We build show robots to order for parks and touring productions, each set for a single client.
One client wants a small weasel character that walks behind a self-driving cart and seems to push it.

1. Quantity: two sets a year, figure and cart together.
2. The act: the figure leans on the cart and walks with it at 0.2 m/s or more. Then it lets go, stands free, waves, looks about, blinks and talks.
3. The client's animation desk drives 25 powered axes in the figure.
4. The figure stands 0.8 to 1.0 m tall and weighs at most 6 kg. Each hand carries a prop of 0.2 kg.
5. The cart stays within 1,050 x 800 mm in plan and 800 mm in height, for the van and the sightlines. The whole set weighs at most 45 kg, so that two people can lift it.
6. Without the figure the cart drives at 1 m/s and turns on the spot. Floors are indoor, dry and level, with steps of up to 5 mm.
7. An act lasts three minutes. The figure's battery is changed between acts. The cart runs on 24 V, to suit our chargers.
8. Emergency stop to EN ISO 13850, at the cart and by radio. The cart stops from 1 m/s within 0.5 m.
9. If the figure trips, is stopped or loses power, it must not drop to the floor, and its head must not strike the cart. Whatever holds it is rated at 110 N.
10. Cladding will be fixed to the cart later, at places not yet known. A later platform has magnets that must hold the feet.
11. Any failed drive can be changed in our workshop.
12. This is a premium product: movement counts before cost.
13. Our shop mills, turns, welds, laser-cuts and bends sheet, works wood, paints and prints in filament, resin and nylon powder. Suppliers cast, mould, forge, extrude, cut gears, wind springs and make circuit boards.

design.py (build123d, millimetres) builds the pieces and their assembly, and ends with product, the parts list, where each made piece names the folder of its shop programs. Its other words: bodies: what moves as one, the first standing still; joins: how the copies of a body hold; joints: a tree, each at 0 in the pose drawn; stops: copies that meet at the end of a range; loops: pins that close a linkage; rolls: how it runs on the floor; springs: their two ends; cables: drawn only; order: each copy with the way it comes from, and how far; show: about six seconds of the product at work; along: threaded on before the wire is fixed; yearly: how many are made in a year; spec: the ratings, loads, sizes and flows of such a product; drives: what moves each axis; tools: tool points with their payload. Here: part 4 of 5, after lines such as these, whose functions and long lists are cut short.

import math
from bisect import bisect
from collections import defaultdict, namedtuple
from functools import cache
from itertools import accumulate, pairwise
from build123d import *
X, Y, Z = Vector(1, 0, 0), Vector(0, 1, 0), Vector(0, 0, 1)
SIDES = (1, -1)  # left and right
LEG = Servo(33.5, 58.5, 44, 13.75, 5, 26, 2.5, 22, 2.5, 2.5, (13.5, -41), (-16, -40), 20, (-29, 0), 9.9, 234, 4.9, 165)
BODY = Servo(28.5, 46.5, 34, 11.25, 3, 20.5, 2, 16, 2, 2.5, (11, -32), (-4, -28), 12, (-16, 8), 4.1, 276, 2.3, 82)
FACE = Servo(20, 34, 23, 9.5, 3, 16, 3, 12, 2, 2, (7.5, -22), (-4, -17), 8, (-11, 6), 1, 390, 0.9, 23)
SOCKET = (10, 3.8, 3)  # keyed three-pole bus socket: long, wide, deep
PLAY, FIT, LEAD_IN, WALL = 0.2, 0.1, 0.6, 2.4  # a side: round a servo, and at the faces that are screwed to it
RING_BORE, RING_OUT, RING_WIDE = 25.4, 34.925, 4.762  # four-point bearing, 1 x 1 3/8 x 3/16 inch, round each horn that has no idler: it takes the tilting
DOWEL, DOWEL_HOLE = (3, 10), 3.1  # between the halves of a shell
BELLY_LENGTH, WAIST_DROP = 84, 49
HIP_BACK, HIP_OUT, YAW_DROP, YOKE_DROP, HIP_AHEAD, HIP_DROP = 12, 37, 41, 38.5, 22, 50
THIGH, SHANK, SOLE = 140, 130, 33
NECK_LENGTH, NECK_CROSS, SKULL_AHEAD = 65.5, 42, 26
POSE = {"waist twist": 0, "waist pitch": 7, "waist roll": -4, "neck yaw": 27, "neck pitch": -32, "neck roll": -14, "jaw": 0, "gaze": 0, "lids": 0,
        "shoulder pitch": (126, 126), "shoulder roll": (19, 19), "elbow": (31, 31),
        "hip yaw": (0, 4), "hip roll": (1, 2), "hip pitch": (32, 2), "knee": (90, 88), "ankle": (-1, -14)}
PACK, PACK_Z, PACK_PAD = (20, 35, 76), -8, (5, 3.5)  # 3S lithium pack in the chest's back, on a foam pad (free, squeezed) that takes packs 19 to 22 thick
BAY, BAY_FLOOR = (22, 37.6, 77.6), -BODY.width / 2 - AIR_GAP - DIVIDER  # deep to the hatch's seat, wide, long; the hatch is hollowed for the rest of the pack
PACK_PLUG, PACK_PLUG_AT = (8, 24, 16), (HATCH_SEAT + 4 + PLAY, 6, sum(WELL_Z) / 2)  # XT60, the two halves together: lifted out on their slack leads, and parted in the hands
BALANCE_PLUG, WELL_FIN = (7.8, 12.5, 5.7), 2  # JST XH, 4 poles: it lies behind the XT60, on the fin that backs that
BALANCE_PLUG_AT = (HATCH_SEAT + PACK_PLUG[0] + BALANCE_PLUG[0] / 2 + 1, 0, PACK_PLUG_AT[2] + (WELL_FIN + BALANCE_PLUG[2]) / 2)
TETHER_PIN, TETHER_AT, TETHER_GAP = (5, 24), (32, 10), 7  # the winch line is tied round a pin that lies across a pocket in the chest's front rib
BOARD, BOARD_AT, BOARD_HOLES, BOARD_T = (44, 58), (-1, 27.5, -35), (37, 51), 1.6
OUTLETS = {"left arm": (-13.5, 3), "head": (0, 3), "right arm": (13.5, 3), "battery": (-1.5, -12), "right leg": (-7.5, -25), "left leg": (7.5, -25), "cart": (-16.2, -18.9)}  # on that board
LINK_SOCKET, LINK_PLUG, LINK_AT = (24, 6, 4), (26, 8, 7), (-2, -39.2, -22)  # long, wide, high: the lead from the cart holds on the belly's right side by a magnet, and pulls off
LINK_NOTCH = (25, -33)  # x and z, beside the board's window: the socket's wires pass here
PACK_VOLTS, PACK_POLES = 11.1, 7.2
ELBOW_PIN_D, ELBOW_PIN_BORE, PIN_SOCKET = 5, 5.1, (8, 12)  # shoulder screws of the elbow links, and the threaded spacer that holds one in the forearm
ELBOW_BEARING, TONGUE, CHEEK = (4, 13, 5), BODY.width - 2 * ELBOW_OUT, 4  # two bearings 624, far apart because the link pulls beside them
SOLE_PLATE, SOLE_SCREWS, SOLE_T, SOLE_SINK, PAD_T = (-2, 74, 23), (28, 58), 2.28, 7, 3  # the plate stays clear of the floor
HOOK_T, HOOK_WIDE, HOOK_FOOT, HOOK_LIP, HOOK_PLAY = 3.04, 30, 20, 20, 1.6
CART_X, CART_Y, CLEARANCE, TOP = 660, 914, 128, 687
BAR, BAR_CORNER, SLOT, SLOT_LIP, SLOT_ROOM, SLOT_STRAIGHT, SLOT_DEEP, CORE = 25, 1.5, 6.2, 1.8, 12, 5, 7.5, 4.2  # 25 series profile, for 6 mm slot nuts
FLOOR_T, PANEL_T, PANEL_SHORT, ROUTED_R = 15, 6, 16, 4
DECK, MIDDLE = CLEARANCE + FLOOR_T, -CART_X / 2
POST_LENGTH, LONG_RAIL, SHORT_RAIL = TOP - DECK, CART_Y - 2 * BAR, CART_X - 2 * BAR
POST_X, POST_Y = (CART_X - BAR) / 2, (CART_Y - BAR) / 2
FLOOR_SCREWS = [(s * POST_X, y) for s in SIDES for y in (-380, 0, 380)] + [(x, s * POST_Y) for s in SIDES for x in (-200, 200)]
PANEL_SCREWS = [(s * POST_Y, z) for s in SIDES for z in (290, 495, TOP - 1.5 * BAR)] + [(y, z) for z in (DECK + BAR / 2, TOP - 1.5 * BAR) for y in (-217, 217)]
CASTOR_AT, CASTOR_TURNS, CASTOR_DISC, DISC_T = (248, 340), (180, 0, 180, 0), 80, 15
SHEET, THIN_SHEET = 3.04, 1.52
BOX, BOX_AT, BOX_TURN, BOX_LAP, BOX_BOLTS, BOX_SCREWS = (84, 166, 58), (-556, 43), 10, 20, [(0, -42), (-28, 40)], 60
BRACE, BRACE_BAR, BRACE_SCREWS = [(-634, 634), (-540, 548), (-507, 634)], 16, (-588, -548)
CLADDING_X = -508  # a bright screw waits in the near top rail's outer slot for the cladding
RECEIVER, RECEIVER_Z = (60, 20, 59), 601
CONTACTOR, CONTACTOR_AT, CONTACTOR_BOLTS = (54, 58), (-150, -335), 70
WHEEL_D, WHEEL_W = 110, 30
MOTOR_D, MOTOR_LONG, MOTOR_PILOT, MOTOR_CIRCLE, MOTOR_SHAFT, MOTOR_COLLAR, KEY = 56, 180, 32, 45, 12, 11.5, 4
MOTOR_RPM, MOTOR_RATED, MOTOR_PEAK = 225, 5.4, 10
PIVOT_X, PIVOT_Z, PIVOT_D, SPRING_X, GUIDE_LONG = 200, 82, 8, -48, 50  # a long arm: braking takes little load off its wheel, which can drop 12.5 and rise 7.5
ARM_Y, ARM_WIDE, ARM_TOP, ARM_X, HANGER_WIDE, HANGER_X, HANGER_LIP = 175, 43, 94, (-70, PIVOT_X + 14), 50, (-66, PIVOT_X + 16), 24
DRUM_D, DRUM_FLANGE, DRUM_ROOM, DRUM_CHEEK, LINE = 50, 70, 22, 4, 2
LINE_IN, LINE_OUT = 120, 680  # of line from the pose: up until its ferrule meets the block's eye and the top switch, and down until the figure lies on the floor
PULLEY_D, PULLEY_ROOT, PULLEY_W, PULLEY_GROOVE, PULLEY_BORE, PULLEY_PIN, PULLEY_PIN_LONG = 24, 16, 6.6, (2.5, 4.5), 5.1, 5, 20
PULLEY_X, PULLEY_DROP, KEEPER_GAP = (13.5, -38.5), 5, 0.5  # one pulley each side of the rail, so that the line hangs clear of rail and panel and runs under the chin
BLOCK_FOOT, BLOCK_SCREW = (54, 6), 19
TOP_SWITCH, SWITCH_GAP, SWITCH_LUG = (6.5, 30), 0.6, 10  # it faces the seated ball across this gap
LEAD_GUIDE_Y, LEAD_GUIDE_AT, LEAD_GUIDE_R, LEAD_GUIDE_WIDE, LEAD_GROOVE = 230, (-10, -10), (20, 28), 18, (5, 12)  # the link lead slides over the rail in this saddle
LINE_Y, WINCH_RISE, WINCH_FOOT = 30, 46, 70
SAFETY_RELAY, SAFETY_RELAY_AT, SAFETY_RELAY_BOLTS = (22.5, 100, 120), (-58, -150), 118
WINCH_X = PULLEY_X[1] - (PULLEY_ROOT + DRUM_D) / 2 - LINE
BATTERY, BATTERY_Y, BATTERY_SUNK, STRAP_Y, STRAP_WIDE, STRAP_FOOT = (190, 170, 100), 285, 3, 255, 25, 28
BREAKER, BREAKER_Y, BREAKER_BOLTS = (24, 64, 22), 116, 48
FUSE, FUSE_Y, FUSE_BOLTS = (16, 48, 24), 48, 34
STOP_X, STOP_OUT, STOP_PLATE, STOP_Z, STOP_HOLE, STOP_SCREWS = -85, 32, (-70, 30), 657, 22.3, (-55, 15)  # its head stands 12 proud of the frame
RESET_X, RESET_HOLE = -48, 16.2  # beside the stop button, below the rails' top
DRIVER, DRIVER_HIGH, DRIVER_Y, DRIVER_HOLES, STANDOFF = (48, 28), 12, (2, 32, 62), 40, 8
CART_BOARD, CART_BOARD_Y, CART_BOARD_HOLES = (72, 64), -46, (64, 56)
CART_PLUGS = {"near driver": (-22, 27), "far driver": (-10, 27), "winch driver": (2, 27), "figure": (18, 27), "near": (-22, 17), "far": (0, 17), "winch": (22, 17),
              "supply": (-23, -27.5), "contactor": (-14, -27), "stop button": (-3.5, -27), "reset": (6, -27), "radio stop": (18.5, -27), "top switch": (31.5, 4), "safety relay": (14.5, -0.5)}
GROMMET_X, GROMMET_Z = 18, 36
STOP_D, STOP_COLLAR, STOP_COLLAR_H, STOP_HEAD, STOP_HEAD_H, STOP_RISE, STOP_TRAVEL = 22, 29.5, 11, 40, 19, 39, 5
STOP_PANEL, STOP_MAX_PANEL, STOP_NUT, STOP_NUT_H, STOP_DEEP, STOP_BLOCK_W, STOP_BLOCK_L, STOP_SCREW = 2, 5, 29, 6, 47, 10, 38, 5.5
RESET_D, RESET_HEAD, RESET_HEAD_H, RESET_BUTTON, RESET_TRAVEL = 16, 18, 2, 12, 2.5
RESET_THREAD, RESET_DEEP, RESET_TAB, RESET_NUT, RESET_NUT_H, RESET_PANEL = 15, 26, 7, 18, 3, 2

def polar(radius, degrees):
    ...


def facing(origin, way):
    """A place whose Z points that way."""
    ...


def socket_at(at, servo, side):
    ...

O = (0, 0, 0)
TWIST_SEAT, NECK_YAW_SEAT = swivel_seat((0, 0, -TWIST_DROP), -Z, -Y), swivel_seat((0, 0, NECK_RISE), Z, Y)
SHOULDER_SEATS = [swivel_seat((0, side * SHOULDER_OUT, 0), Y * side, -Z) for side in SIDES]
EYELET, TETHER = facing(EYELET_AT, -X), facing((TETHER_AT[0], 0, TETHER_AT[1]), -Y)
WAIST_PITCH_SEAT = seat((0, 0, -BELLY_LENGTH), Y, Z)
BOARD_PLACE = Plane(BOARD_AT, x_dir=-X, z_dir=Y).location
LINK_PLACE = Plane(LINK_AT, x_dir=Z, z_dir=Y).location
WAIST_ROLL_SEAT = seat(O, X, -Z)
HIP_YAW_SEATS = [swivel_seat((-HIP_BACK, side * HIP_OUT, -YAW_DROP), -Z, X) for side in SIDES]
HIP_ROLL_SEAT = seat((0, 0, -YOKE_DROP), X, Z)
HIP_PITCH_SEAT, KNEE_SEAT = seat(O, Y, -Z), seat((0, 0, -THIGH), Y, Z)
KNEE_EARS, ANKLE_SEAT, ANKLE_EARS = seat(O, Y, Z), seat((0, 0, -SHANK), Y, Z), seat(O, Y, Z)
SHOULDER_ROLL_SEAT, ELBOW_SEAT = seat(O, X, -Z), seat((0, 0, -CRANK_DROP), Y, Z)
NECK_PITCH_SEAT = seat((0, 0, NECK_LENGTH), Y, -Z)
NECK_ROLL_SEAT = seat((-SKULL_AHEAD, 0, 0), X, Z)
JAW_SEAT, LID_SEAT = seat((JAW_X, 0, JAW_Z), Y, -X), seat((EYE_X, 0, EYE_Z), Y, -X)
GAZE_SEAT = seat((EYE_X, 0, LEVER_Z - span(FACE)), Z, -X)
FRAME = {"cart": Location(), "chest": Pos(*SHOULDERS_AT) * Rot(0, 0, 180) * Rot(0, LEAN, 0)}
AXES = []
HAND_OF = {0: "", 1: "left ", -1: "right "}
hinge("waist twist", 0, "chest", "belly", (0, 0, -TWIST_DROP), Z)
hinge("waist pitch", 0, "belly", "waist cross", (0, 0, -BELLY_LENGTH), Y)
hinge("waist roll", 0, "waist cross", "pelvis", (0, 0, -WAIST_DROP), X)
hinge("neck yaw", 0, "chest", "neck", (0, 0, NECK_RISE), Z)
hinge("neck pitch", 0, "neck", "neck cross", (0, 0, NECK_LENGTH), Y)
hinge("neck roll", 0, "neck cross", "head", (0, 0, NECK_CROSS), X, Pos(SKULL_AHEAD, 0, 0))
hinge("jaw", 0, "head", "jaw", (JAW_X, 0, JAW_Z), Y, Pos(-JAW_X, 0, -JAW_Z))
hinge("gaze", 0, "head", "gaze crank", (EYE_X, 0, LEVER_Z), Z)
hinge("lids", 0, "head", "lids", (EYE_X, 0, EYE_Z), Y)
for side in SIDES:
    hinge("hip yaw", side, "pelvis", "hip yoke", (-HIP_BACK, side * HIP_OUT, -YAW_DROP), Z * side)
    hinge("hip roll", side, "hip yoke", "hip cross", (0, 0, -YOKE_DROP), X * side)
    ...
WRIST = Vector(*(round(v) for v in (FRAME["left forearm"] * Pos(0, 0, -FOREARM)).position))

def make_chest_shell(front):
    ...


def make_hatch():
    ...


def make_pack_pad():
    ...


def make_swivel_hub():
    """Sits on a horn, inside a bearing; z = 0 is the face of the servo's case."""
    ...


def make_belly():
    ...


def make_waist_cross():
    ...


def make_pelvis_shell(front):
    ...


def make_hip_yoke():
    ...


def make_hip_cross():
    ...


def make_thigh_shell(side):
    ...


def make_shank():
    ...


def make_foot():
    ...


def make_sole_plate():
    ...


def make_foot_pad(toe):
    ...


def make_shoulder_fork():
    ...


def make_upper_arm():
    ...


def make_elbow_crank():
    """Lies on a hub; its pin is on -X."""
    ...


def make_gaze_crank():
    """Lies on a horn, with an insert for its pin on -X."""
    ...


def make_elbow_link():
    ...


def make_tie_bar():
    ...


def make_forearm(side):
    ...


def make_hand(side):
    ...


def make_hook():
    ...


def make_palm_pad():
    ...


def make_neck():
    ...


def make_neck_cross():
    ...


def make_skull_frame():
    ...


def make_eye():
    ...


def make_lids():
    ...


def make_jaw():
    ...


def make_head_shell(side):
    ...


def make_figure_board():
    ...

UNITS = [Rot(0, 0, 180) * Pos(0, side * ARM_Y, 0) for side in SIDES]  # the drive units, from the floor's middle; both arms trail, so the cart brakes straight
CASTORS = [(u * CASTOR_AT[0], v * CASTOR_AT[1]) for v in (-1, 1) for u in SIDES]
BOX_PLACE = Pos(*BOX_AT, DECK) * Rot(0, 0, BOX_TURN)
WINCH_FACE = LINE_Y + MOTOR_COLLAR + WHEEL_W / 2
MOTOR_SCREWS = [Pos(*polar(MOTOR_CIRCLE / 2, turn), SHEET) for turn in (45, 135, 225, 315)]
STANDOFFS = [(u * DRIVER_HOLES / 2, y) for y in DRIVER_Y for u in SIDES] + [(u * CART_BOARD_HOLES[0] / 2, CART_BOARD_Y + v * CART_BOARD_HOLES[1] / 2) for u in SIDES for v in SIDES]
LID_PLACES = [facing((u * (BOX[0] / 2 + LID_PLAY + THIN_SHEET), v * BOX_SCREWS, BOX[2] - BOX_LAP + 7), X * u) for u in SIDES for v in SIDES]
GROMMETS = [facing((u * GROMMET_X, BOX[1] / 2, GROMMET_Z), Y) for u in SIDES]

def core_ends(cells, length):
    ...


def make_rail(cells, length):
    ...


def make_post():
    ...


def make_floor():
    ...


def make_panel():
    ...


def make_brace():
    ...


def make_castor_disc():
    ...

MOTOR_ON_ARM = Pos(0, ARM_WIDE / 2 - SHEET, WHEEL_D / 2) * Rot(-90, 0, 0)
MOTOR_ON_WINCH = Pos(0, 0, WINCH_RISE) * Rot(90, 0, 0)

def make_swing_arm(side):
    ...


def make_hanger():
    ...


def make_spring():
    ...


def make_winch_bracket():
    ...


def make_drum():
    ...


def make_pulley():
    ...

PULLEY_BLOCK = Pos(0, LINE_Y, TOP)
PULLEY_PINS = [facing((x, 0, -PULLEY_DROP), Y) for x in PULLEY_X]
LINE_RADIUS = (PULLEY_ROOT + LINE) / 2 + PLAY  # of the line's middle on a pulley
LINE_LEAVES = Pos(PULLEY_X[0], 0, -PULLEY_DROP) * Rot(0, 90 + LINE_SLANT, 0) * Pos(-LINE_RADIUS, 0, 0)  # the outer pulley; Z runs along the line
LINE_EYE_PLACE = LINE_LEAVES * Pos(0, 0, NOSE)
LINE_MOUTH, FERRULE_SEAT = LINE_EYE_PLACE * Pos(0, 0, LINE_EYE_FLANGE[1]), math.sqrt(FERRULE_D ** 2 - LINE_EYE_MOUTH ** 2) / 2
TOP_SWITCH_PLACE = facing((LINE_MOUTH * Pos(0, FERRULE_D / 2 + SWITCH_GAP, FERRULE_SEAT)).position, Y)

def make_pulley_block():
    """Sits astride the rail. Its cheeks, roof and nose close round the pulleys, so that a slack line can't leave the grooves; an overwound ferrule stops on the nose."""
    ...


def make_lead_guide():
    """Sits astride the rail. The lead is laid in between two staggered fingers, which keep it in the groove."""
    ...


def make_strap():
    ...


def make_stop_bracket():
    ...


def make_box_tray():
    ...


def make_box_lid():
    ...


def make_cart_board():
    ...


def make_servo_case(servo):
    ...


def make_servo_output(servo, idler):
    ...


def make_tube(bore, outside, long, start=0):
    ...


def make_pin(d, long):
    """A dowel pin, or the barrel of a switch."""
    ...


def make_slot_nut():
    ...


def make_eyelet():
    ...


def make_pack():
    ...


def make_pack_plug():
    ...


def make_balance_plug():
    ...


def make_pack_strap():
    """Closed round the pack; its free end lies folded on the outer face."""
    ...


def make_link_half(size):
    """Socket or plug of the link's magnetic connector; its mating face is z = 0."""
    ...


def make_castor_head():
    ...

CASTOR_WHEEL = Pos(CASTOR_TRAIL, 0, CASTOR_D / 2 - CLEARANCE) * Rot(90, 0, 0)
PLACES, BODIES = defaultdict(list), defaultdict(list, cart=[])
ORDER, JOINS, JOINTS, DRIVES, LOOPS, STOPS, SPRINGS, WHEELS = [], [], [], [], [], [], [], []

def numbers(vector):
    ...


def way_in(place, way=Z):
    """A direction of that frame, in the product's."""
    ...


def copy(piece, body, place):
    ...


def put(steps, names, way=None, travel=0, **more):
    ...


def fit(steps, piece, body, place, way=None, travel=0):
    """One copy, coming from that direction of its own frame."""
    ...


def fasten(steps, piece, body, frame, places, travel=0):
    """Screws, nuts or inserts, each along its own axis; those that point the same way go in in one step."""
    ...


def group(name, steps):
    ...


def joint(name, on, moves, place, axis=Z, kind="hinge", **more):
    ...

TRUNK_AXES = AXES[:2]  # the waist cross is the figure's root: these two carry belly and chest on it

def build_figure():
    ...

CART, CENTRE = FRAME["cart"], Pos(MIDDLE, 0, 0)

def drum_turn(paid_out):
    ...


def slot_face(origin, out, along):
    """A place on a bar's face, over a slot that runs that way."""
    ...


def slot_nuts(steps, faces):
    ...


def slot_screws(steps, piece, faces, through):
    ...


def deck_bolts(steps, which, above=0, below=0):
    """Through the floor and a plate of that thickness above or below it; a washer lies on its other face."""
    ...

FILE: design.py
def fit_motor(steps, name, body, at, load, **more):
    """A gear motor on its plate, with the wheel or drum keyed and screwed on its shaft."""
    pair = [copy("Gear motor", body, at), copy("Gear motor shaft", name, at)]
    put(steps, pair, way_in(at, -Z), 45)
    fasten(steps, "Bracket screw", body, at, MOTOR_SCREWS)
    hub = fit(steps, load, name, at * Pos(0, 0, MOTOR_COLLAR), Z, 35)
    fit(steps, "Shaft washer", name, at * Pos(0, 0, MOTOR_COLLAR + WHEEL_W), Z, 5)
    fasten(steps, "Bracket screw", name, at, [Pos(0, 0, MOTOR_COLLAR + WHEEL_W + 1.2)])
    joint(name, body, name, at, **more)
    DRIVES.append({"joint": name, "by": pair, "rated": MOTOR_RATED, "peak": MOTOR_PEAK, "speed": 6 * MOTOR_RPM, "brake": True})
    return hub


def fit_drive_unit(name, side, unit, hanger):
    at, swing, aside, steps = CENTRE * unit, name + " swing arm", [], ORDER
    FRAME[swing] = CART
    arm, outward = fit(aside, HAND_OF[side].capitalize() + "swing arm", swing, at), Rot(0, 0, 90 - 90 * side)
    WHEELS.append([name + " wheel", fit_motor(aside, name + " wheel", swing, at * outward * MOTOR_ON_ARM, "Drive wheel")])
    spring = fit(steps, "Wheel spring", "cart", at * Pos(SPRING_X, 0, ARM_TOP), -Z, 25)
    put(steps, group(name + " drive", aside), -Z, 60)
    pivot, under = facing((PIVOT_X, side * HANGER_WIDE / 2, PIVOT_Z), Y * -side), facing((SPRING_X, 0, CLEARANCE - SHEET), -Z)
    fasten(steps, "Pivot pin", "cart", at, [pivot], HANGER_WIDE + 15)
    guide = fasten(steps, "Spring guide", "cart", at, [under], GUIDE_LONG + 15)[0]
    fasten(steps, "Lock nut M6", "cart", at, [pivot * Rot(180, 0, 0), Pos(SPRING_X, 0, CLEARANCE)], 14)
    droop = math.degrees((ARM_TOP - SHEET - (CLEARANCE - SHEET - GUIDE_LONG)) / (PIVOT_X - SPRING_X + 6))
    bump = math.degrees((CLEARANCE - HANGER_LIP - ARM_TOP) / (PIVOT_X - HANGER_X[0] + 1))
    joint(swing, "cart", swing, at * Pos(PIVOT_X, 0, PIVOT_Z), Y, range=[-round(droop, 2), round(bump, 2)])
    STOPS.extend([{"joint": swing, "at": -round(droop, 2), "between": [arm, guide]}, {"joint": swing, "at": round(bump, 2), "between": [arm, hanger]}])
    SPRINGS.append({"copy": spring, "from": ["cart", numbers((at * under).position)], "to": [swing, numbers((at * Pos(SPRING_X, 0, ARM_TOP)).position)]})


def build_rail(piece, cells, length, at, nuts=()):
    """A rail with a screw started in each core; their heads slide into the slots of the bars that it meets."""
    steps = []
    name = fit(steps, piece, "cart", at)
    fasten(steps, "Frame screw", "cart", at, [end * Pos(0, 0, SLOT_LIP) for end in core_ends(cells, length)])
    slot_nuts(steps, nuts)
    return group(name.lower(), steps)


def build_control_box():
    steps = []
    tray = fit(steps, "Box tray", "cart", BOX_PLACE)
    for place in STANDOFFS:
        JOINS.append([fit(steps, "Standoff", "cart", BOX_PLACE * Pos(*place), -Z, 12), tray, "press"])
    for at in GROMMETS:
        fit(steps, "Grommet", "cart", BOX_PLACE * at, Z, 8)
    return group("control box", steps)


def build_cart():
    along_y, along_x = Rot(90, 0, 0), Rot(0, 0, 90) * Rot(90, 0, 0)
    floor_faces = [slot_face((MIDDLE + x, y, DECK), -Z, Y if abs(x) == POST_X else X) for x, y in FLOOR_SCREWS]
    low = []
    for s in SIDES:
        low.append(build_rail("Long bottom rail", 1, LONG_RAIL, CENTRE * Pos(s * POST_X, 0, DECK + BAR / 2) * along_y, [f for f in floor_faces if f.position.X == MIDDLE + s * POST_X]))
        low.append(build_rail("Short rail", 1, SHORT_RAIL, CENTRE * Pos(0, s * POST_Y, DECK + BAR / 2) * along_x, [f for f in floor_faces if f.position.Y == s * POST_Y]))
    long_tops = [build_rail("Long top rail", 2, LONG_RAIL, CENTRE * Pos(s * POST_X, 0, TOP - BAR) * along_y) for s in SIDES]
    short_tops = [build_rail("Short top rail", 2, SHORT_RAIL, CENTRE * Pos(0, s * POST_Y, TOP - BAR) * along_x) for s in SIDES]
    steps = []
    put(steps, build_rail("Short rail", 1, SHORT_RAIL, CENTRE * Pos(0, 0, TOP - BAR / 2) * along_x))
    for rail in long_tops:
        put(steps, rail, Y, LONG_RAIL / 2 + BAR)
    top, box, steps = group("top frame", steps), build_control_box(), ORDER

    fit(steps, "Floor", "cart", CENTRE * Pos(0, 0, CLEARANCE))
    for k, ((x, y), turn) in enumerate(zip(CASTORS, CASTOR_TURNS), 1):
        at, fork, wheel = CENTRE * Pos(x, y, CLEARANCE) * Rot(0, 0, turn), f"castor {k}", f"castor wheel {k}"
        parts = [copy("Castor head", "cart", at), copy("Castor fork", fork, at), copy("Castor wheel", wheel, at)]
        put(steps, parts, -Z, 30)
        fit(steps, "Castor disc", "cart", at * Pos(0, 0, FLOOR_T), Z, 15)
        joint(fork, "cart", fork, at)
        joint(wheel, fork, wheel, at * CASTOR_WHEEL)
        WHEELS.append([wheel, parts[2]])
    hangers = [fit(steps, "Hanger", "cart", CENTRE * unit, -Z, 10) for unit in UNITS]
    deck_bolts(steps, "hanger", below=SHEET)
    for drive in zip(("near", "far"), SIDES, UNITS, hangers):
        fit_drive_unit(*drive)
    winch = Pos(WINCH_X, WINCH_FACE, DECK)
    fit(steps, "Winch bracket", "cart", winch, Z, 10)
    deck_bolts(steps, "winch", SHEET)
    fit_motor(steps, "winch", "cart", winch * MOTOR_ON_WINCH, "Drum", range=[drum_turn(-LINE_IN), drum_turn(LINE_OUT)])
    fit(steps, "Cart battery", "cart", CENTRE * Pos(0, BATTERY_Y, DECK - BATTERY_SUNK), Z, 10)
    fit(steps, "Battery strap", "cart", CENTRE * Pos(0, STRAP_Y, DECK), Z, BATTERY[2] + 10)
    deck_bolts(steps, "strap", SHEET)
    for piece, which, place in (("Main breaker", "breaker", (MIDDLE, BREAKER_Y)), ("Control fuse", "fuse", (MIDDLE, FUSE_Y)), ("Contactor", "contactor", CONTACTOR_AT),
                                ("Safety relay", "safety relay", SAFETY_RELAY_AT)):
        fit(steps, piece, "cart", Pos(*place, DECK), Z, 10)
        deck_bolts(steps, which, 3)
    put(steps, box, Z, 10)
    deck_bolts(steps, "box", THIN_SHEET)
    for piece, y in [("Motor driver", y) for y in DRIVER_Y] + [("Cart board", CART_BOARD_Y)]:
        fit(steps, piece, "cart", BOX_PLACE * Pos(0, y, STANDOFF), Z, BOX[2])
    fasten(steps, "Standoff screw", "cart", BOX_PLACE, [Pos(*place, STANDOFF + BOARD_T) for place in STANDOFFS])
    fit(steps, "Box lid", "cart", BOX_PLACE, Z, BOX_LAP + 5)
    fasten(steps, "Lid screw", "cart", BOX_PLACE, LID_PLACES)

    for rail in low:
        put(steps, rail, Z, 10)
    slot_screws(steps, "Floor screw", floor_faces, FLOOR_T)
    for u in SIDES:
        for v in SIDES:
            fit(steps, "Post", "cart", CENTRE * Pos(u * POST_X, v * POST_Y, DECK + POST_LENGTH / 2), Z, BAR + 5)
    for rails in (top, *short_tops):
        put(steps, rails, Z, 2 * BAR + 5)

    faces = [slot_face((0, y, z), X, Z if abs(y) == POST_Y else Y) for y, z in PANEL_SCREWS]
    slot_nuts(steps, faces)
    fit(steps, "Panel", "cart", Plane((0, 0, CLEARANCE), x_dir=Y, z_dir=X).location, Z, 10)
    slot_screws(steps, "Panel screw", faces, PANEL_T)

    inside = CART_Y / 2 - BAR
    faces = [slot_face((x, -inside, TOP - 1.5 * BAR), Y, X) for x in BRACE_SCREWS]
    slot_nuts(steps, faces)
    fit(steps, "Brace", "cart", Plane.XZ.offset(inside - SHEET).location, -Z, 10)
    fit(steps, "Radio stop receiver", "cart", Pos(sum(BRACE_SCREWS) / 2, SHEET - inside, RECEIVER_Z), Y, 10)
    slot_screws(steps, "Long screw", faces, SHEET + RECEIVER[1])
    faces = [slot_face((CLADDING_X, -CART_Y / 2, TOP - BAR / 2), -Y, X)]
    slot_nuts(steps, faces)
    slot_screws(steps, "Cladding screw", faces, 0)

    faces = [slot_face((STOP_X + x, inside, TOP - BAR / 2), -Y, X) for x in STOP_SCREWS]
    slot_nuts(steps, faces)
    fit(steps, "Stop bracket", "cart", Pos(STOP_X, inside, STOP_Z), -Y, 10)
    slot_screws(steps, "Bracket screw", faces, SHEET)
    button = Pos(STOP_X, inside - STOP_OUT, STOP_Z + SHEET)
    put(steps, [copy("Stop button body", "cart", button), copy("Stop button head", "stop button", button)], Z, 50)
    fit(steps, "Stop button nut", "cart", button * Pos(0, 0, STOP_PANEL - SHEET), -Z, 25)
    fit(steps, "Stop button contacts", "cart", button, -Z, 10)
    joint("stop button", "cart", "stop button", button, -Z, "slide", range=[0, STOP_TRAVEL])
    button = button * Pos(RESET_X, 0, 0)
    put(steps, [copy("Reset button body", "cart", button), copy("Reset button", "reset button", button)], Z, 40)
    fit(steps, "Reset button nut", "cart", button * Pos(0, 0, RESET_PANEL - SHEET), -Z, 35)
    joint("reset button", "cart", "reset button", button, -Z, "slide", range=[0, RESET_TRAVEL])

    aside = []
    saddle = fit(aside, "Pulley block", "cart", PULLEY_BLOCK)
    for name, pin in zip(("outer pulley", "inner pulley"), PULLEY_PINS):
        put(aside, copy("Pulley", name, PULLEY_BLOCK * pin), -Z, 35)
        nut = PULLEY_BLOCK * pin * Pos(0, 0, PULLEY_PIN_LONG / 2) * Rot(180, 0, 0)
        fasten(aside, "Pulley pin", "cart", nut, [Location()], PULLEY_PIN_LONG + 12)
        fasten(aside, "Lock nut M4", "cart", nut, [Rot(180, 0, 0)], 10)
        joint(name, "cart", name, PULLEY_BLOCK * pin)
    JOINS.append([fit(aside, "Line eye", "cart", PULLEY_BLOCK * LINE_EYE_PLACE, Z, 20), saddle, "glue"])
    JOINS.append([fit(aside, "Top switch", "cart", PULLEY_BLOCK * TOP_SWITCH_PLACE, Z, 15), saddle, "glue"])
    faces = [slot_face((-BAR / 2, y + s * BLOCK_SCREW, TOP), Z, Y) for y in (LINE_Y, LEAD_GUIDE_Y) for s in SIDES]
    slot_nuts(steps, faces)
    put(steps, group("pulley block", aside), Z, 30)
    fit(steps, "Lead guide", "cart", Pos(0, LEAD_GUIDE_Y, TOP), Z, 30)
    slot_screws(steps, "Panel screw", faces, BLOCK_FOOT[1])


build_cart()
put(ORDER, build_figure(), Z, 60)
# The figure is a robot of its own and stands on its feet; its hooks lie over the top rail and steady it. It unhooks by stretching its legs.
joint("lift off", "cart", "waist cross", Pos(-BAR / 2, WRIST.Y, TOP), kind="slide", range=[0, 2 * HOOK_LIP], lifts_off=True, comes_out=True)

# The winch line runs from the block's eye to the chest's pin. The ferrule sits on it against a knot, 100 short of the pin, and swings with it
LINE_START, LINE_END = (PULLEY_BLOCK * LINE_MOUTH).position, FRAME["chest"] * TETHER
LINE_WAY = (LINE_END.position - LINE_START).normalized()
FRAME["ferrule"] = facing(LINE_START + LINE_WAY * (FERRULE_SEAT + LINE_IN), LINE_WAY)
fit(ORDER, "Ferrule", "ferrule", FRAME["ferrule"], Y, 20)
joint("ferrule", "chest", "ferrule", Pos(LINE_END.position), Y, slack=True)


# The leads cross knee, hip, waist and neck pitch at the side, on the joint's axis, and neck yaw in a bow that is shortest in the middle of its range, so that
#   no lead's way grows by more than 17% over the whole ranges of its joints. Each is cut a fifth longer than it is drawn and tied at each side of a joint, with
#   the surplus between the ties. The cart's cables are tied to its lattice. The ties aren't drawn
# A trunk doesn't run through its servos: each hangs on it by its own plug, on a tail that is spliced in just behind the plug
CABLES = []
LEAD, TRUNK, PACK_LEAD, POWER_WIRE, MOTOR_CABLE, RELAY_CABLE, THIN_CABLE, SIGNAL = 1.6, 2.4, 3.4, 4, 5, 5, 3, 2  # thickness of each kind; leads and trunks are flat, with three cores
ARRIVE, LEAVE = 2.5, -2.5  # a trunk's two places along a plug
AXIS_OUT = 36  # a trunk crosses a leg servo's axis here, clear of the ear's screws


def via(body, *points, side=1, frame=None):
    """Points of a cable's way in a link's frame, given for the left side."""
    return [(body, ((frame or FRAME[body]) * Pos(x, y * side, z)).position, None) for x, y, z in points]


def terminal(body, place):
    """A cable's end; the place's Z points out of it."""
    return [(body, (FRAME[body] * place).position, way_in(FRAME[body] * place))]


def plug(body, at, servo, toward, side=1, along=0):
    """The one of a servo's two sockets that faces that way in its link; along: toward the servo's output."""
    places = [socket_at(at, servo, s) * Pos(0, along, -SOCKET[2]) for s in SIDES]
    return terminal(body, max(places, key=lambda p: way_in(p).dot(Vector(toward.X, toward.Y * side, toward.Z))))


def cable(d, way, finish="black rubber"):
    points, through = [point for _, point, _ in way], []
    for k, (body, point, out) in enumerate(way):
        chords = [(b - a).normalized() for a, b in pairwise(points[max(k - 1, 0):k + 2])]
        heading = sum(chords, Vector()).normalized() if out is None else out * (-1 if k == len(way) - 1 else 1)
        through.append([body, numbers(point), numbers(heading)])
    CABLES.append({"d": d, "finish": finish, "through": through})


def outlet(name, aside=0):
    return terminal("belly", BOARD_PLACE * Pos(*OUTLETS[name], BOARD_T) * Pos(aside, 0))


def wire_leg(side, feed):
    yoke, cross, thigh, shank = (HAND_OF[side] + link for link in ("hip yoke", "hip cross", "thigh", "shank"))
    yaw, roll = ("pelvis", HIP_YAW_SEATS[side < 0], BODY, Y, side), (yoke, HIP_ROLL_SEAT, BODY, Y, side)
    pitch, knee = (thigh, HIP_PITCH_SEAT, LEG, X, 1), (thigh, KNEE_SEAT, LEG, X, 1)
    cable(TRUNK, feed + via("pelvis", (8, 50, 13), (7, 66, -4), (6, 62, -20), side=side) + plug(*yaw, LEAVE))
    cable(TRUNK, plug(*yaw, ARRIVE) + via("pelvis", (2, 64, -29), side=side) + via(yoke, (10, 30, -10), (8, 24, -18), side=side) + plug(*roll, LEAVE))
    cable(TRUNK, plug(*roll, ARRIVE) + via(yoke, (7, 24, -27), side=side) + via(cross, (24, 33, 5), (44, 35, -3), (55, 35, -23), (44, 35, -43), (HIP_AHEAD, AXIS_OUT, -HIP_DROP), side=side)
          + via(thigh, (-5, 35, -15), (5, 34, -30), (22, 32, -34), (38, 20, -30), (37, 4, -27), side=side) + plug(*pitch, ARRIVE))
    cable(TRUNK, plug(*pitch, LEAVE) + via(thigh, (21.5, 0, -40), (22, 0, -58), (22, 0, -88), (21.5, 0, -101)) + plug(*knee, LEAVE), "red plastic")
    cable(TRUNK, plug(*knee, ARRIVE) + via(thigh, (33, 3, -113.5), (33, 21, -117), (17, 35, -126), (0, AXIS_OUT, -THIGH), side=side)
          + via(shank, (1, 35, -22), (0, 33, -55), (-10, 32, -86), (-28, 23, -99), (-30, 4, -101), side=side) + plug(shank, ANKLE_SEAT, LEG, -X))


def wire_arm(side, feed):
    upper, inward = HAND_OF[side] + "upper arm", Rot(0, 0, 90 - 90 * side)
    arm = FRAME[upper] * inward
    pitch, roll = ("chest", SHOULDER_SEATS[side < 0], BODY, X, 1), (upper, inward * SHOULDER_ROLL_SEAT, BODY, -Y, side)
    cable(LEAD, feed + via("chest", (24, 12, -34), (24, 18, -17), side=side) + plug(*pitch, ARRIVE))
    cable(LEAD, plug(*pitch, LEAVE) + via("chest", (23, 29, -26), (18, 34, -39), (12, 41, -42), (11, 53, -48), (25, 68, -39), side=side)
          + via(upper, (-6, -27, -44), side=side) + via(upper, (6, -23, -20), frame=arm) + plug(*roll, ARRIVE))
    cable(LEAD, plug(*roll, LEAVE) + via(upper, (9, -22, -24), (22, -18, -38), (26, -2, -52), (21, 7, -56), frame=arm) + plug(upper, inward * ELBOW_SEAT, BODY, X * side))


def wire_head():
    yaw, pitch = ("chest", NECK_YAW_SEAT, BODY, X, 1), ("neck", NECK_PITCH_SEAT, BODY, X, 1)
    roll, gaze = ("head", NECK_ROLL_SEAT, BODY, Y, 1), ("head", GAZE_SEAT, FACE, Y, 1)
    cable(LEAD, outlet("head") + via("belly", (0, 41, -27), (2, 37, -14), (2, 32, -3)) + via("chest", (6, 28, -66), (17, 18, -48), (20, 3, -34), (16, 3, 2), (23, 3, 32), (20, 11, 39)) + plug(*yaw, ARRIVE))
    cable(LEAD, plug(*yaw, LEAVE) + via("chest", (18, 21, 43), (18, 27, 48), (6, 30, 53), (4, 31, 61)) + via("neck", (0, 34, 27), (12, 32, 35), (24, 20, 36), (26, 7, 43)) + plug(*pitch, LEAVE))
    cable(LEAD, plug(*pitch, ARRIVE) + via("neck", (21, 9, 52), (20, 22, 52), (9, 28, 56), (0, 28, NECK_LENGTH)) + via("neck cross", (-2, 28, 18)) + via("head", (-26, 29, -6), (-21, 27, 8)) + plug(*roll, ARRIVE))
    cable(LEAD, plug(*roll) + via("head", (-16, 22, 13), (-8, 25, -3), (8, 24, -7), (25, 22, -4)) + plug(*gaze, ARRIVE))
    cable(LEAD, plug(*roll, LEAVE) + via("head", (-18, 21, 23), (-12, 22, 36), (4, 8, 48), (19, 5, 55), (28, 6, 51)) + plug("head", LID_SEAT, FACE, Z))
    cable(LEAD, plug(*gaze, LEAVE) + via("head", (26, 16, 0), (25, 21, -11), (24, 25, -41), (23, 14, -49), (23, 7, -45)) + plug("head", JAW_SEAT, FACE, -Z))


def wire_figure():
    (x, y, z), long, foot = PACK_PLUG_AT, PACK_PLUG[1], PACK_Z - PACK[2] / 2
    ways = (via("belly", (-4, 42, -40), (-1, 44, -25), (6, 31, -1)) + via("chest", (-3, 28, -64), (-6, 29, -48), (-15, 31, -39), (-25, 33, -42), (-30, 30, -51)),
            via("belly", (2, 42, -40), (-1, 45, -30), (-4, 31, -4)) + via("chest", (-10, 30, -66), (-12, 33, -53), (-19, 36, -46), (-25, 36, -53), (-30, 30, -60)))
    for pole, way, out, finish in zip(SIDES, ways, (9.5, 15.5), ("red plastic", "black rubber")):  # both sides of the XT60 have 40 of slack
        pin, behind = z + pole * PACK_POLES / 2, BAY_FLOOR - 2.2
        cable(PACK_LEAD, terminal("chest", facing((behind - 4, out, foot), -Z)) + via("chest", (behind, out - 6, pin), (behind - 0.5, -8, pin), ((behind + x) / 2, -16, pin), (x + 1, -11, pin))
              + terminal("chest", facing((x, y - long / 2, pin), -Y)), finish)
        cable(PACK_LEAD, outlet("battery", pole * PACK_POLES / 2) + way + terminal("chest", facing((x, y + long / 2, pin), Y)), finish)
    x, y, z = BALANCE_PLUG_AT
    cable(LEAD, terminal("chest", facing((x - 2, 15, foot), -Z)) + terminal("chest", facing((x, y + BALANCE_PLUG[1] / 2, z), Y)), "white plastic")
    cable(THIN_CABLE, outlet("cart") + via("belly", (18, 38, -50), (23, 39, -36), (LINK_NOTCH[0], 26, LINK_NOTCH[1]), (24, 10, -31), (16, -12, -26), (1, -24, -22)) + terminal("belly", LINK_PLACE * Pos(0, 0, LINK_SOCKET[2])))
    wire_head()
    twist, pitch, roll = ("chest", TWIST_SEAT, BODY, X, 1), ("belly", WAIST_PITCH_SEAT, LEG, X, 1), ("pelvis", WAIST_ROLL_SEAT, BODY, Y, 1)
    wire_arm(1, outlet("left arm") + via("belly", (15, 38, -27), (12, 36, -14), (11, 31, -3)) + via("chest", (14, 28, -66), (22, 22, -50)))
    cable(LEAD, outlet("right arm") + via("belly", (-12, 42, -27), (-3, 37, -13), (-1, 31, -3)) + via("chest", (4, 26, -64), (16, 14, -53), (23, -4, -57)) + plug(*twist, ARRIVE))
    wire_arm(-1, plug(*twist, LEAVE) + via("chest", (21, -18, -56)))
    cable(TRUNK, outlet("right leg") + via("belly", (11, 39, -60), (22, 42, -60), (34, 30, -61), (40, 9, -59)) + plug(*pitch, ARRIVE), "red plastic")
    wire_leg(-1, plug(*pitch, LEAVE) + via("belly", (33, -4, -54), (36, -20, -58), (22, -36, -69), (0, -AXIS_OUT, -BELLY_LENGTH)) + via("waist cross", (-1, -38, -20)))
    cable(TRUNK, outlet("left leg") + via("belly", (-8, 40, -63), (-5, 42, -74), (0, AXIS_OUT, -BELLY_LENGTH)) + via("waist cross", (-1, 35, -27)) + via("pelvis", (-3, 19, 10), (6, 20, -14)) + plug(*roll, LEAVE))
    wire_leg(1, plug(*roll, ARRIVE) + via("pelvis", (9, 19, -10), (12, 21, 4), (11, 33, 8)))


def through_grommet(k, turn, radius=4.5):
    """Inward through a grommet of the control box, at that place in its bore."""
    u, v = polar(radius, turn)
    return via("cart", (u, v, 24), (u, v, 4), (u, v, -7), frame=BOX_PLACE * GROMMETS[k])


def in_box(*points):
    return via("cart", *points, frame=BOX_PLACE)


def on_driver(k, u, v):
    return terminal("cart", BOX_PLACE * Pos(u, DRIVER_Y[k] + v, STANDOFF + DRIVER_HIGH))


def to_board(name, turn, radius=5.3, grommet=1):
    """Through a grommet, over the drivers and down onto a plug of the cart's board."""
    u, v = CART_PLUGS[name]
    above = (u, CART_BOARD_Y + v + 22, GROMMET_Z + 10 + polar(radius, turn)[1])
    return through_grommet(grommet, turn, radius) + in_box((u / 2, 30, above[2]), above, (u, CART_BOARD_Y + v + 2, 28)) + terminal("cart", BOX_PLACE * Pos(u, CART_BOARD_Y + v, STANDOFF + BOARD_T))

def wire_cart():
    lying, post = DECK + 6, DECK - BATTERY_SUNK + BATTERY[2] + 8
    plus, minus = (terminal("cart", Pos(MIDDLE + side * 60, BATTERY_Y + 50, post)) for side in SIDES)
    breaker_in, breaker_out = (terminal("cart", facing((MIDDLE + side * (BREAKER[0] / 2 - 1), BREAKER_Y, DECK + 12), X * side)) for side in (-1, 1))

    def contactor(y, z):
        return terminal("cart", facing((CONTACTOR_AT[0] + math.sqrt(CONTACTOR[0] ** 2 / 4 - y * y), CONTACTOR_AT[1] + y, DECK + z), X))

    def behind_panel(lane):
        return via("cart", (-100 + lane, -296, lying + 16), (-112 + lane, -200, lying), (-125 + lane, 60, lying))

    def across(lane, rise=0):
        return via("cart", (-190, 165 + lane, lying + rise), (-400, 165 + lane, lying + 2 + rise), (-490, 200 + lane, lying + 8 + rise), (-552, 190 + lane, lying + 26))

    cable(POWER_WIRE, plus + via("cart", (-287, 316, post + 22), (-345, 215, post + 8), (-372, 165, 204), (-368, 125, 163)) + breaker_in, "red plastic")
    cable(POWER_WIRE, breaker_out + via("cart", (-280, 112, lying + 3), (-175, 100, lying)) + behind_panel(-14)[:0:-1] + via("cart", (-100, -270, lying + 14), (-90, -308, lying + 26)) + contactor(10, 36), "red plastic")
    cable(POWER_WIRE, contactor(-10, 36) + via("cart", (-88, -332, lying + 26)) + behind_panel(26)[:1] + behind_panel(-7)[1:] + across(0) + through_grommet(0, 270) + in_box((10, 58, 32)) + on_driver(2, 9, -10), "red plastic")
    cable(POWER_WIRE, minus + via("cart", (-405, 325, post + 18), (-470, 270, 215), (-540, 200, 172)) + through_grommet(0, 54) + in_box((10, 55, 41)) + on_driver(2, -9, -10))
    for k in (1, 0):  # the drivers' supply is chained
        for u, finish in ((9, "red plastic"), (-9, "black rubber")):
            cable(THIN_CABLE, on_driver(k + 1, u, -10) + in_box((u, DRIVER_Y[k] + 5, STANDOFF + DRIVER_HIGH + 15)) + on_driver(k, u, -10), finish)
    fuse_in, fuse_out = (terminal("cart", facing((MIDDLE + side * (FUSE[0] / 2 - 1), FUSE_Y, DECK + 10), X * side)) for side in SIDES)
    cable(POWER_WIRE, breaker_out + via("cart", (MIDDLE + 42, BREAKER_Y - 20, DECK + 22), (MIDDLE + 40, FUSE_Y + 20, DECK + 12)) + fuse_in, "red plastic")
    cable(SIGNAL, fuse_out + via("cart", (MIDDLE - 40, FUSE_Y + 14, lying + 2), (-410, 135, lying + 2)) + across(6)[2:] + to_board("supply", 236), "red plastic")
    u, v = CART_PLUGS["supply"]
    cable(SIGNAL, on_driver(0, -9, -10) + in_box((-10, DRIVER_Y[0] - 20, 34), (u + 4, CART_BOARD_Y + v + 14, 34)) + terminal("cart", BOX_PLACE * Pos(u + 2.5, CART_BOARD_Y + v, STANDOFF + BOARD_T)))
    relay = terminal("cart", Pos(SAFETY_RELAY_AT[0], SAFETY_RELAY_AT[1] + SAFETY_RELAY[1] / 2 - 7, DECK + SAFETY_RELAY[2] - 30))
    cable(RELAY_CABLE, relay + via("cart", (-66, -92, DECK + 112), (-100, -60, DECK + 70), (-138, 10, lying + 12), (-150, 110, lying + 8)) + across(-14, 4) + to_board("safety relay", 0, 0, 0))
    cable(THIN_CABLE, contactor(0, 20) + via("cart", (-106, -326, lying + 15)) + behind_panel(0) + across(12) + to_board("contactor", 335))

    for k, (name, turn, arch) in enumerate((("near", 198, (5, 10, 46)), ("far", 126, (12, 36, 44)), ("winch", 342, (8, 58, 37)))):
        for d, lane in ((MOTOR_CABLE, 0), (POWER_WIRE, 7)):  # the motor's pair; encoder and brake
            if name == "winch":
                way = terminal("cart", facing((WINCH_X - MOTOR_D / 2, WINCH_FACE + 150 + lane, DECK + WINCH_RISE), -X)) + via("cart", (-125, 203 + lane, DECK + 42)) + across(16 + lane, 10)
            else:
                arm, y = name + " swing arm", (ARM_Y + ARM_WIDE / 2 - SHEET - 150 - lane) * (2 * k - 1)
                way = terminal(arm, facing((MIDDLE - MOTOR_D / 2, y, WHEEL_D / 2), -X)) + via(arm, (MIDDLE - 55, y, WHEEL_D / 2 + 6))
                x = -408 - 14 * k - lane
                way += via("cart", (x, 28, 100), (x + 10, 58, DECK - 2), (x - 10, 110, lying + 16), (x - 50, 195, lying + 20), (-520, 225 + lane, lying + 24), (-560, 195 + lane, lying + 30))
            if lane:
                cable(d, way + to_board(name, 30 + 60 * k))
            else:
                cable(d, way + through_grommet(0, turn, 4.2) + in_box(arch) + on_driver(k, 0, -9))
        u, v = CART_PLUGS[name + " driver"]
        cable(SIGNAL, on_driver(k, -10, 6) + in_box((-18, DRIVER_Y[k] - 4, 30), (u, CART_BOARD_Y + v + 10, 30)) + terminal("cart", BOX_PLACE * Pos(u, CART_BOARD_Y + v, STANDOFF + BOARD_T)))

    # These lie in the top rails' slots, and loop down to the box
    back, far, sunk = BAR / 2 - CART_X, POST_Y, TOP - SLOT_STRAIGHT + 1
    receiver = terminal("cart", facing((sum(BRACE_SCREWS) / 2 - RECEIVER[0] / 2, BAR + SHEET + 10 - CART_Y / 2, RECEIVER_Z + 20), -X))
    cable(THIN_CABLE, receiver + via("cart", (-616, -405, 630), (-624, -380, 672), (-638, -356, 692), (back, -336, 691), (back, -305, sunk), (back, -280, sunk), (back, 220, sunk), (back, 250, sunk), (-646, 285, 692), (-630, 308, 690), (-620, 324, 660), (-612, 334, 589),
                                     (-600, 300, 400), (-590, 210, 215)) + to_board("radio stop", 200))
    under = STOP_Z + SHEET
    stop = terminal("cart", facing((STOP_X - STOP_BLOCK_W / 2, CART_Y / 2 - BAR - STOP_OUT - STOP_BLOCK_L / 2 + 6, under + 8 - STOP_DEEP), -Y)) + via("cart", (STOP_X - 10, 368, 620), (STOP_X - 40, 360, 630))
    reset = terminal("cart", facing((STOP_X + RESET_X, CART_Y / 2 - BAR - STOP_OUT, under - RESET_DEEP - RESET_TAB), -Z)) + via("cart", (STOP_X + RESET_X - 19, 396, 610))
    for start, lane, end in ((stop, -1.5, to_board("stop button", 180, 1.8)), (reset, 1.5, to_board("reset", 300))):
        y = far + lane
        cable(THIN_CABLE, start + via("cart", (-174, y - 40, 665), (-190, y - 18, 691), (-208, y - 3, 693), (-228, y, 690), (-250, y, sunk), (-280, y, sunk), (-335, y, sunk), (-365, y, sunk), (-388, y, 690), (-410, y - 2, 693), (-432, y - 14, 690), (-456, y - 23, 664), (-478, y - 29, 620),
                             (-530, y - 114, 400), (-570 + lane, y - 229, 205)) + end)
    y, z = BAR / 2 - SLOT_STRAIGHT + 1, TOP - BAR / 2
    cable(THIN_CABLE, terminal("cart", PULLEY_BLOCK * TOP_SWITCH_PLACE * Pos(0, 0, TOP_SWITCH[1])) + via("cart", (32, 82, 675), (4, 90, 691), (-26, 82, 691), (-70, 30, 678), (-110, y, z), (-140, y, z), (-560, y, z), (-590, y, z), (-622, 40, 668),
          (-628, 200, 660), (-630, 235, 612), (-625, 200, 550), (-600, 196, 372), (-584, 190, 215)) + to_board("top switch", 266))

    # The link to the figure slides over its guide and hangs in a loop behind the panel, tied at the loop's far top end only. The loop gives 750, so the lead
    #   reaches 1250 from the guide, where a figure on the floor at the line's end needs 1200 at most; pulled further, or to take the figure away, its plug comes off
    x, z = LEAD_GUIDE_AT
    over = [(x + u, LEAD_GUIDE_Y, TOP + z + v) for u, v in (polar(LEAD_GUIDE_R[0] + THIN_CABLE / 2 + PLAY, turn) for turn in range(0, 181, 45))]
    cable(THIN_CABLE, terminal("belly", LINK_PLACE * Pos(0, LINK_PLUG[1] / 2, -LINK_PLUG[2] / 2) * Rot(-90, 0, 0)) + via("belly", (30, -48, -22))
          + via("cart", (170, 130, 420), (70, 205, 490), (22, 228, 620), *over, (-36, 232, 600), (-38, 238, 290), (-38, 265, 250), (-38, 292, 290), (-36, 298, 610), (-36, 313, 640), (-36, 328, 610),
                (-40, 325, 300), (-70, 285, 195), (-140, 250, lying + 6)) + across(-7, 6) + to_board("figure", 0, 1.8))

    drum, (outer, inner), height = (DRUM_D + LINE) / 2, PULLEY_X, TOP - PULLEY_DROP
    slant = way_in(LINE_LEAVES)
    way = [("cart", (WINCH_X + drum, LINE_Y, DECK + WINCH_RISE), Z), ("cart", (inner - LINE_RADIUS, LINE_Y, height), Z), *(("cart", (x, LINE_Y, height + LINE_RADIUS), X) for x in (inner, outer)),
           ("cart", (PULLEY_BLOCK * LINE_LEAVES).position, slant), ("cart", LINE_START, LINE_WAY), ("ferrule", FRAME["ferrule"].position, LINE_WAY),
           ("ferrule", LINE_END.position - LINE_WAY * TETHER_PIN[0], LINE_WAY), ("chest", LINE_END.position - LINE_WAY * TETHER_PIN[0] / 2, -LINE_WAY)]
    cable(LINE, [(body, Vector(point), heading) for body, point, heading in way], "dark grey plastic")


wire_figure()
wire_cart()



# A foot's place: the ankle's x, how far it is lifted and swung out, and the tilt of its toe down. One foot always stands, and goes back as the cart goes on
LANDING, BEAT_ROLL, BEAT_SECONDS, RISE, RIGHTING, STAND = 355, 35, 0.14, 24, 30, (365, 0, 0, 0)
STRIDE = [(LANDING + k * BEAT_ROLL, 0, 0, 0) for k in range(6)] + [(485, 17, 8, 2), (410, 18, 8, 0)]
STEP_OUT, STEP_OUT_SECONDS = [(535, 135, 16, 66), (465, 85, 16, 22), (395, 36, 10, 0)], [0.24, 0.22, 0.2, 0.18]
STEP_UP, STEP_UP_SECONDS = [(455, 18, 6, 0), (405, 16, 6, 0), STAND], 0.18
RIGHT_STEPS = STEP_OUT + 2 * STRIDE + [STAND]
LEFT_STEPS = [None] * len(STEP_OUT_SECONDS) + STEP_OUT + STRIDE + STRIDE[:5]  # None: still on its toe, as it stands
WALK_SECONDS = 2 * STEP_OUT_SECONDS + 11 * [BEAT_SECONDS] + [STEP_UP_SECONDS]
UPRIGHT_WAIST, CHIN_UP = {"waist roll": -POSE["waist roll"]}, {"neck pitch": -16, "neck roll": 6}  # so raised, the muzzle turns freely over rail, pulleys and line
PUSHING = {"lift off": 0, "waist twist": 0, "waist pitch": 0, **{HAND_OF[side] + kind: 0 for side in SIDES for kind in ("shoulder pitch", "shoulder roll")}}  # trunk and arms hold the hands on the rail


def turned_by(move, axis):
    return axis.frame * Location(O, axis.axis, move.get(axis.name, 0)) * axis.frame.inverse()


def line_turns(move):
    """The winch keeps the line taut, and the ferrule lies along it."""
    twist, pitch = (turned_by(move, axis) for axis in TRUNK_AXES)
    way = (Pos(0, 0, move["lift off"]) * (twist * pitch).inverse() * LINE_END).position - LINE_START
    swung = math.degrees(math.atan2(LINE_WAY.Z, LINE_WAY.X) - math.atan2(way.Z, way.X))
    return {"winch": drum_turn(way.length - (LINE_END.position - LINE_START).length), "ferrule": swung - move["waist pitch"]}


def leg_turns(side, move, x, lift, out, tilt):
    """The turns of a leg's five axes that put its foot in that place, under the pelvis as the move sets it."""
    body = Pos(0, 0, move.get("lift off", 0)) * turned_by(move, AXES[2])
    hip = body * FRAME["pelvis"] * Pos(-HIP_BACK, side * HIP_OUT, -YAW_DROP - YOKE_DROP)
    foot = hip.inverse() * Pos(x, -side * (HIP_OUT + out), SOLE + PAD_T + PLAY + lift) * Rot(0, 0, 180) * Rot(0, tilt, 0)
    across = way_in(foot, X).cross(foot.position).normalized()  # the leg's plane holds hip, ankle and toe
    yaw, roll = math.degrees(math.atan2(-across.X, across.Y)), math.degrees(math.asin(across.Z))
    foot = (Rot(0, 0, yaw) * Rot(roll, 0, 0) * Pos(HIP_AHEAD, 0, -HIP_DROP)).inverse() * foot
    ankle, toe = foot.position, way_in(foot, X)
    knee = math.acos((ankle.length ** 2 - THIGH ** 2 - SHANK ** 2) / (2 * THIGH * SHANK))
    pitch = math.atan2(ankle.X, -ankle.Z) + math.atan2(SHANK * math.sin(knee), THIGH + SHANK * math.cos(knee))
    angles = [side * yaw, side * roll, *map(math.degrees, (pitch, knee, math.atan2(-toe.Z, toe.X) + pitch - knee))]
    return {HAND_OF[side] + kind: angle - POSE[kind][side < 0] for kind, angle in zip(("hip yaw", "hip roll", "hip pitch", "knee", "ankle"), angles)}


def beat(seconds, move, left=STAND, right=STAND):
    for side, foot in zip(SIDES, (left, right)):
        move = {**move, **(leg_turns(side, move, *foot) if foot else {})}
    return {"move": {name: round(value, 2) for name, value in move.items()}, "seconds": seconds, "steady": True}


def walking(count):
    """The cart starts when the right foot has landed."""
    rolled = max(count + 1 - len(STEP_OUT_SECONDS), 0)
    move = {**CHIN_UP, **PUSHING, "roll": rolled * BEAT_ROLL, "neck yaw": -45 * math.sin(math.pi * rolled / 16) ** 2, "gaze": 20 * math.sin(count * math.pi / 4)}
    if rolled:
        move["waist roll"] = UPRIGHT_WAIST["waist roll"] * min(rolled / 4, 1)
    return beat(WALK_SECONDS[count], move, LEFT_STEPS[count], RIGHT_STEPS[count])


def standing(seconds, up, righted=0, arms=0, swing=0):
    """On both feet. up: the legs lift the hooks off the rail; righted: the waist brings the chest upright; arms: these open; swing: chest and forearms go to one side."""
    move = {"lift off": up * RISE, "waist pitch": righted * RIGHTING, "waist twist": 8 * swing, "waist roll": UPRIGHT_WAIST["waist roll"] + 2 * swing,
            "neck yaw": 35 * arms, "neck pitch": CHIN_UP["neck pitch"] + 30 * righted + 12 * arms, "neck roll": CHIN_UP["neck roll"] + 10 * swing, "gaze": 22 * swing, "jaw": 28 * abs(swing), "lids": 50 * max(-swing, 0)}
    for side in SIDES:
        move.update({HAND_OF[side] + "shoulder pitch": -15 * righted ** 2, HAND_OF[side] + "shoulder roll": 50 * arms, HAND_OF[side] + "elbow": 30 * righted ** 2 + 20 * arms + 25 * side * swing})
    return beat(seconds, {**move, **line_turns(move)})


SHOW = [walking(count) for count in range(len(RIGHT_STEPS))]
SHOW += [beat(STEP_UP_SECONDS, {**PUSHING, **UPRIGHT_WAIST}, left=foot) for foot in STEP_UP]
RISING = [standing(0.14, 0.5), standing(0.14, 1), *(standing(0.14, 1, k / 4) for k in range(1, 5))]
SHOW += RISING + [standing(0.25, 1, 1, 1)] + [standing(0.2, 1, 1, 1, swing) for swing in (1, 0, -1, 0)] + [standing(0.25, 1, 1)] + RISING[-2::-1] + [standing(0.14, 0)]

if __name__ == "__main__":
    assembly = Compound(children=[
        *[place * make_chest_shell(True) for place in PLACES["Chest front"]],  # Chest front
        *[place * make_chest_shell(False) for place in PLACES["Chest back"]],  # Chest back
        *[place * make_hatch() for place in PLACES["Battery hatch"]],  # Battery hatch
        *[place * make_pack_pad() for place in PLACES["Pack pad"]],  # Pack pad
        *[place * make_swivel_hub() for place in PLACES["Swivel hub"]],  # Swivel hub
        *[place * make_belly() for place in PLACES["Belly"]],  # Belly
        *[place * make_waist_cross() for place in PLACES["Waist cross"]],  # Waist cross
        *[place * make_pelvis_shell(True) for place in PLACES["Pelvis front"]],  # Pelvis front
        *[place * make_pelvis_shell(False) for place in PLACES["Pelvis back"]],  # Pelvis back
        *[place * make_hip_yoke() for place in PLACES["Hip yoke"]],  # Hip yoke
        *[place * make_hip_cross() for place in PLACES["Hip cross"]],  # Hip cross
        *[place * make_thigh_shell(1) for place in PLACES["Thigh left shell"]],  # Thigh left shell
        *[place * make_thigh_shell(-1) for place in PLACES["Thigh right shell"]],  # Thigh right shell
        *[place * make_shank() for place in PLACES["Shank"]],  # Shank
        *[place * make_foot() for place in PLACES["Foot"]],  # Foot
        *[place * make_sole_plate() for place in PLACES["Sole plate"]],  # Sole plate
        *[place * make_foot_pad(True) for place in PLACES["Toe pad"]],  # Toe pad
        *[place * make_foot_pad(False) for place in PLACES["Heel pad"]],  # Heel pad
        *[place * make_shoulder_fork() for place in PLACES["Shoulder fork"]],  # Shoulder fork
        *[place * make_upper_arm() for place in PLACES["Upper arm"]],  # Upper arm
        *[place * make_elbow_crank() for place in PLACES["Elbow crank"]],  # Elbow crank
        *[place * make_elbow_link() for place in PLACES["Elbow link"]],  # Elbow link
        *[place * make_forearm(1) for place in PLACES["Left forearm"]],  # Left forearm
        *[place * make_forearm(-1) for place in PLACES["Right forearm"]],  # Right forearm
        *[place * make_hand(1) for place in PLACES["Left hand"]],  # Left hand
        *[place * make_hand(-1) for place in PLACES["Right hand"]],  # Right hand
        *[place * make_hook() for place in PLACES["Hook"]],  # Hook
        *[place * make_palm_pad() for place in PLACES["Palm pad"]],  # Palm pad
        *[place * make_neck() for place in PLACES["Neck"]],  # Neck
        *[place * make_neck_cross() for place in PLACES["Neck cross"]],  # Neck cross
        *[place * make_skull_frame() for place in PLACES["Skull frame"]],  # Skull frame
        *[place * make_gaze_crank() for place in PLACES["Gaze crank"]],  # Gaze crank
        *[place * make_tie_bar() for place in PLACES["Tie bar"]],  # Tie bar
        *[place * make_eye() for place in PLACES["Eye"]],  # Eye
        *[place * make_lids() for place in PLACES["Lids"]],  # Lids
        *[place * make_jaw() for place in PLACES["Jaw"]],  # Jaw
        *[place * make_head_shell(1) for place in PLACES["Left head shell"]],  # Left head shell
        *[place * make_head_shell(-1) for place in PLACES["Right head shell"]],  # Right head shell
        *[place * make_figure_board() for place in PLACES["Figure board"]],  # Figure board
        *[place * make_post() for place in PLACES["Post"]],  # Post
        *[place * make_rail(2, LONG_RAIL) for place in PLACES["Long top rail"]],  # Long top rail
        *[place * make_rail(2, SHORT_RAIL) for place in PLACES["Short top rail"]],  # Short top rail
        *[place * make_rail(1, LONG_RAIL) for place in PLACES["Long bottom rail"]],  # Long bottom rail
        *[place * make_rail(1, SHORT_RAIL) for place in PLACES["Short rail"]],  # Short rail
        *[place * make_floor() for place in PLACES["Floor"]],  # Floor
        *[place * make_panel() for place in PLACES["Panel"]],  # Panel
        *[place * make_brace() for place in PLACES["Brace"]],  # Brace
        *[place * make_castor_disc() for place in PLACES["Castor disc"]],  # Castor disc
        *[place * make_swing_arm(1) for place in PLACES["Left swing arm"]],  # Left swing arm
        *[place * make_swing_arm(-1) for place in PLACES["Right swing arm"]],  # Right swing arm
        *[place * make_hanger() for place in PLACES["Hanger"]],  # Hanger
        *[place * make_spring() for place in PLACES["Wheel spring"]],  # Wheel spring
        *[place * make_winch_bracket() for place in PLACES["Winch bracket"]],  # Winch bracket
        *[place * make_drum() for place in PLACES["Drum"]],  # Drum
        *[place * make_pulley() for place in PLACES["Pulley"]],  # Pulley
        *[place * make_pulley_block() for place in PLACES["Pulley block"]],  # Pulley block
        *[place * make_lead_guide() for place in PLACES["Lead guide"]],  # Lead guide
        *[place * make_strap() for place in PLACES["Battery strap"]],  # Battery strap
        *[place * make_stop_bracket() for place in PLACES["Stop bracket"]],  # Stop bracket
        *[place * make_box_tray() for place in PLACES["Box tray"]],  # Box tray
        *[place * make_box_lid() for place in PLACES["Box lid"]],  # Box lid
        *[place * make_cart_board() for place in PLACES["Cart board"]],  # Cart board
        *[place * make_servo_case(LEG) for place in PLACES["Leg servo"]],  # Leg servo
        *[place * make_servo_output(LEG, True) for place in PLACES["Leg servo output"]],  # Leg servo output
        *[place * make_servo_case(BODY) for place in PLACES["Body servo"]],  # Body servo
        *[place * make_servo_output(BODY, True) for place in PLACES["Body servo output"]],  # Body servo output
        *[place * make_servo_output(BODY, False) for place in PLACES["Body servo horn"]],  # Body servo horn
        *[place * make_servo_case(FACE) for place in PLACES["Face servo"]],  # Face servo
        *[place * make_servo_output(FACE, True) for place in PLACES["Face servo output"]],  # Face servo output
        *[place * make_servo_output(FACE, False) for place in PLACES["Face servo horn"]],  # Face servo horn
        *[place * make_tube(RING_BORE, 30, RING_WIDE) for place in PLACES["Swivel bearing inner ring"]],  # Swivel bearing inner ring
        *[place * make_tube(30.2, RING_OUT, RING_WIDE) for place in PLACES["Swivel bearing outer ring"]],  # Swivel bearing outer ring
        *[place * make_tube(ELBOW_BEARING[0], 6.9, ELBOW_BEARING[2]) for place in PLACES["Elbow bearing inner ring"]],  # Elbow bearing inner ring
        *[place * make_tube(7.1, *ELBOW_BEARING[1:]) for place in PLACES["Elbow bearing outer ring"]],  # Elbow bearing outer ring
        *[place * make_pack() for place in PLACES["Figure battery"]],  # Figure battery
        *[place * make_pack_plug() for place in PLACES["Pack plug"]],  # Pack plug
        *[place * make_balance_plug() for place in PLACES["Balance plug"]],  # Balance plug
        *[place * make_pack_strap() for place in PLACES["Pack strap"]],  # Pack strap
        *[place * make_link_half(LINK_SOCKET) for place in PLACES["Link socket"]],  # Link socket
        *[place * make_link_half(LINK_PLUG) for place in PLACES["Link plug"]],  # Link plug
        *[place * make_pin(*DOWEL) for place in PLACES["Dowel"]],  # Dowel
        *[place * make_pin(*TETHER_PIN) for place in PLACES["Tether pin"]],  # Tether pin
        *[place * make_eyelet() for place in PLACES["Eyelet"]],  # Eyelet
        *[place * make_tube(3, 4, 4, -4) for place in PLACES["Insert M3"]],  # Insert M3
        *[place * make_tube(3, 4, 6, -6) for place in PLACES["Long insert M3"]],  # Long insert M3
        *[place * make_tube(4, *PIN_SOCKET, -PIN_SOCKET[1]) for place in PLACES["Pin socket"]],  # Pin socket
        *[place * make_tube(4, 5, 6, -6) for place in PLACES["Insert M4"]],  # Insert M4
        *[place * make_tube(3, 4.2, STANDOFF) for place in PLACES["Standoff"]],  # Standoff
        *[place * make_slot_nut() for place in PLACES["Slot nut"]],  # Slot nut
        *[place * make_castor_head() for place in PLACES["Castor head"]],  # Castor head
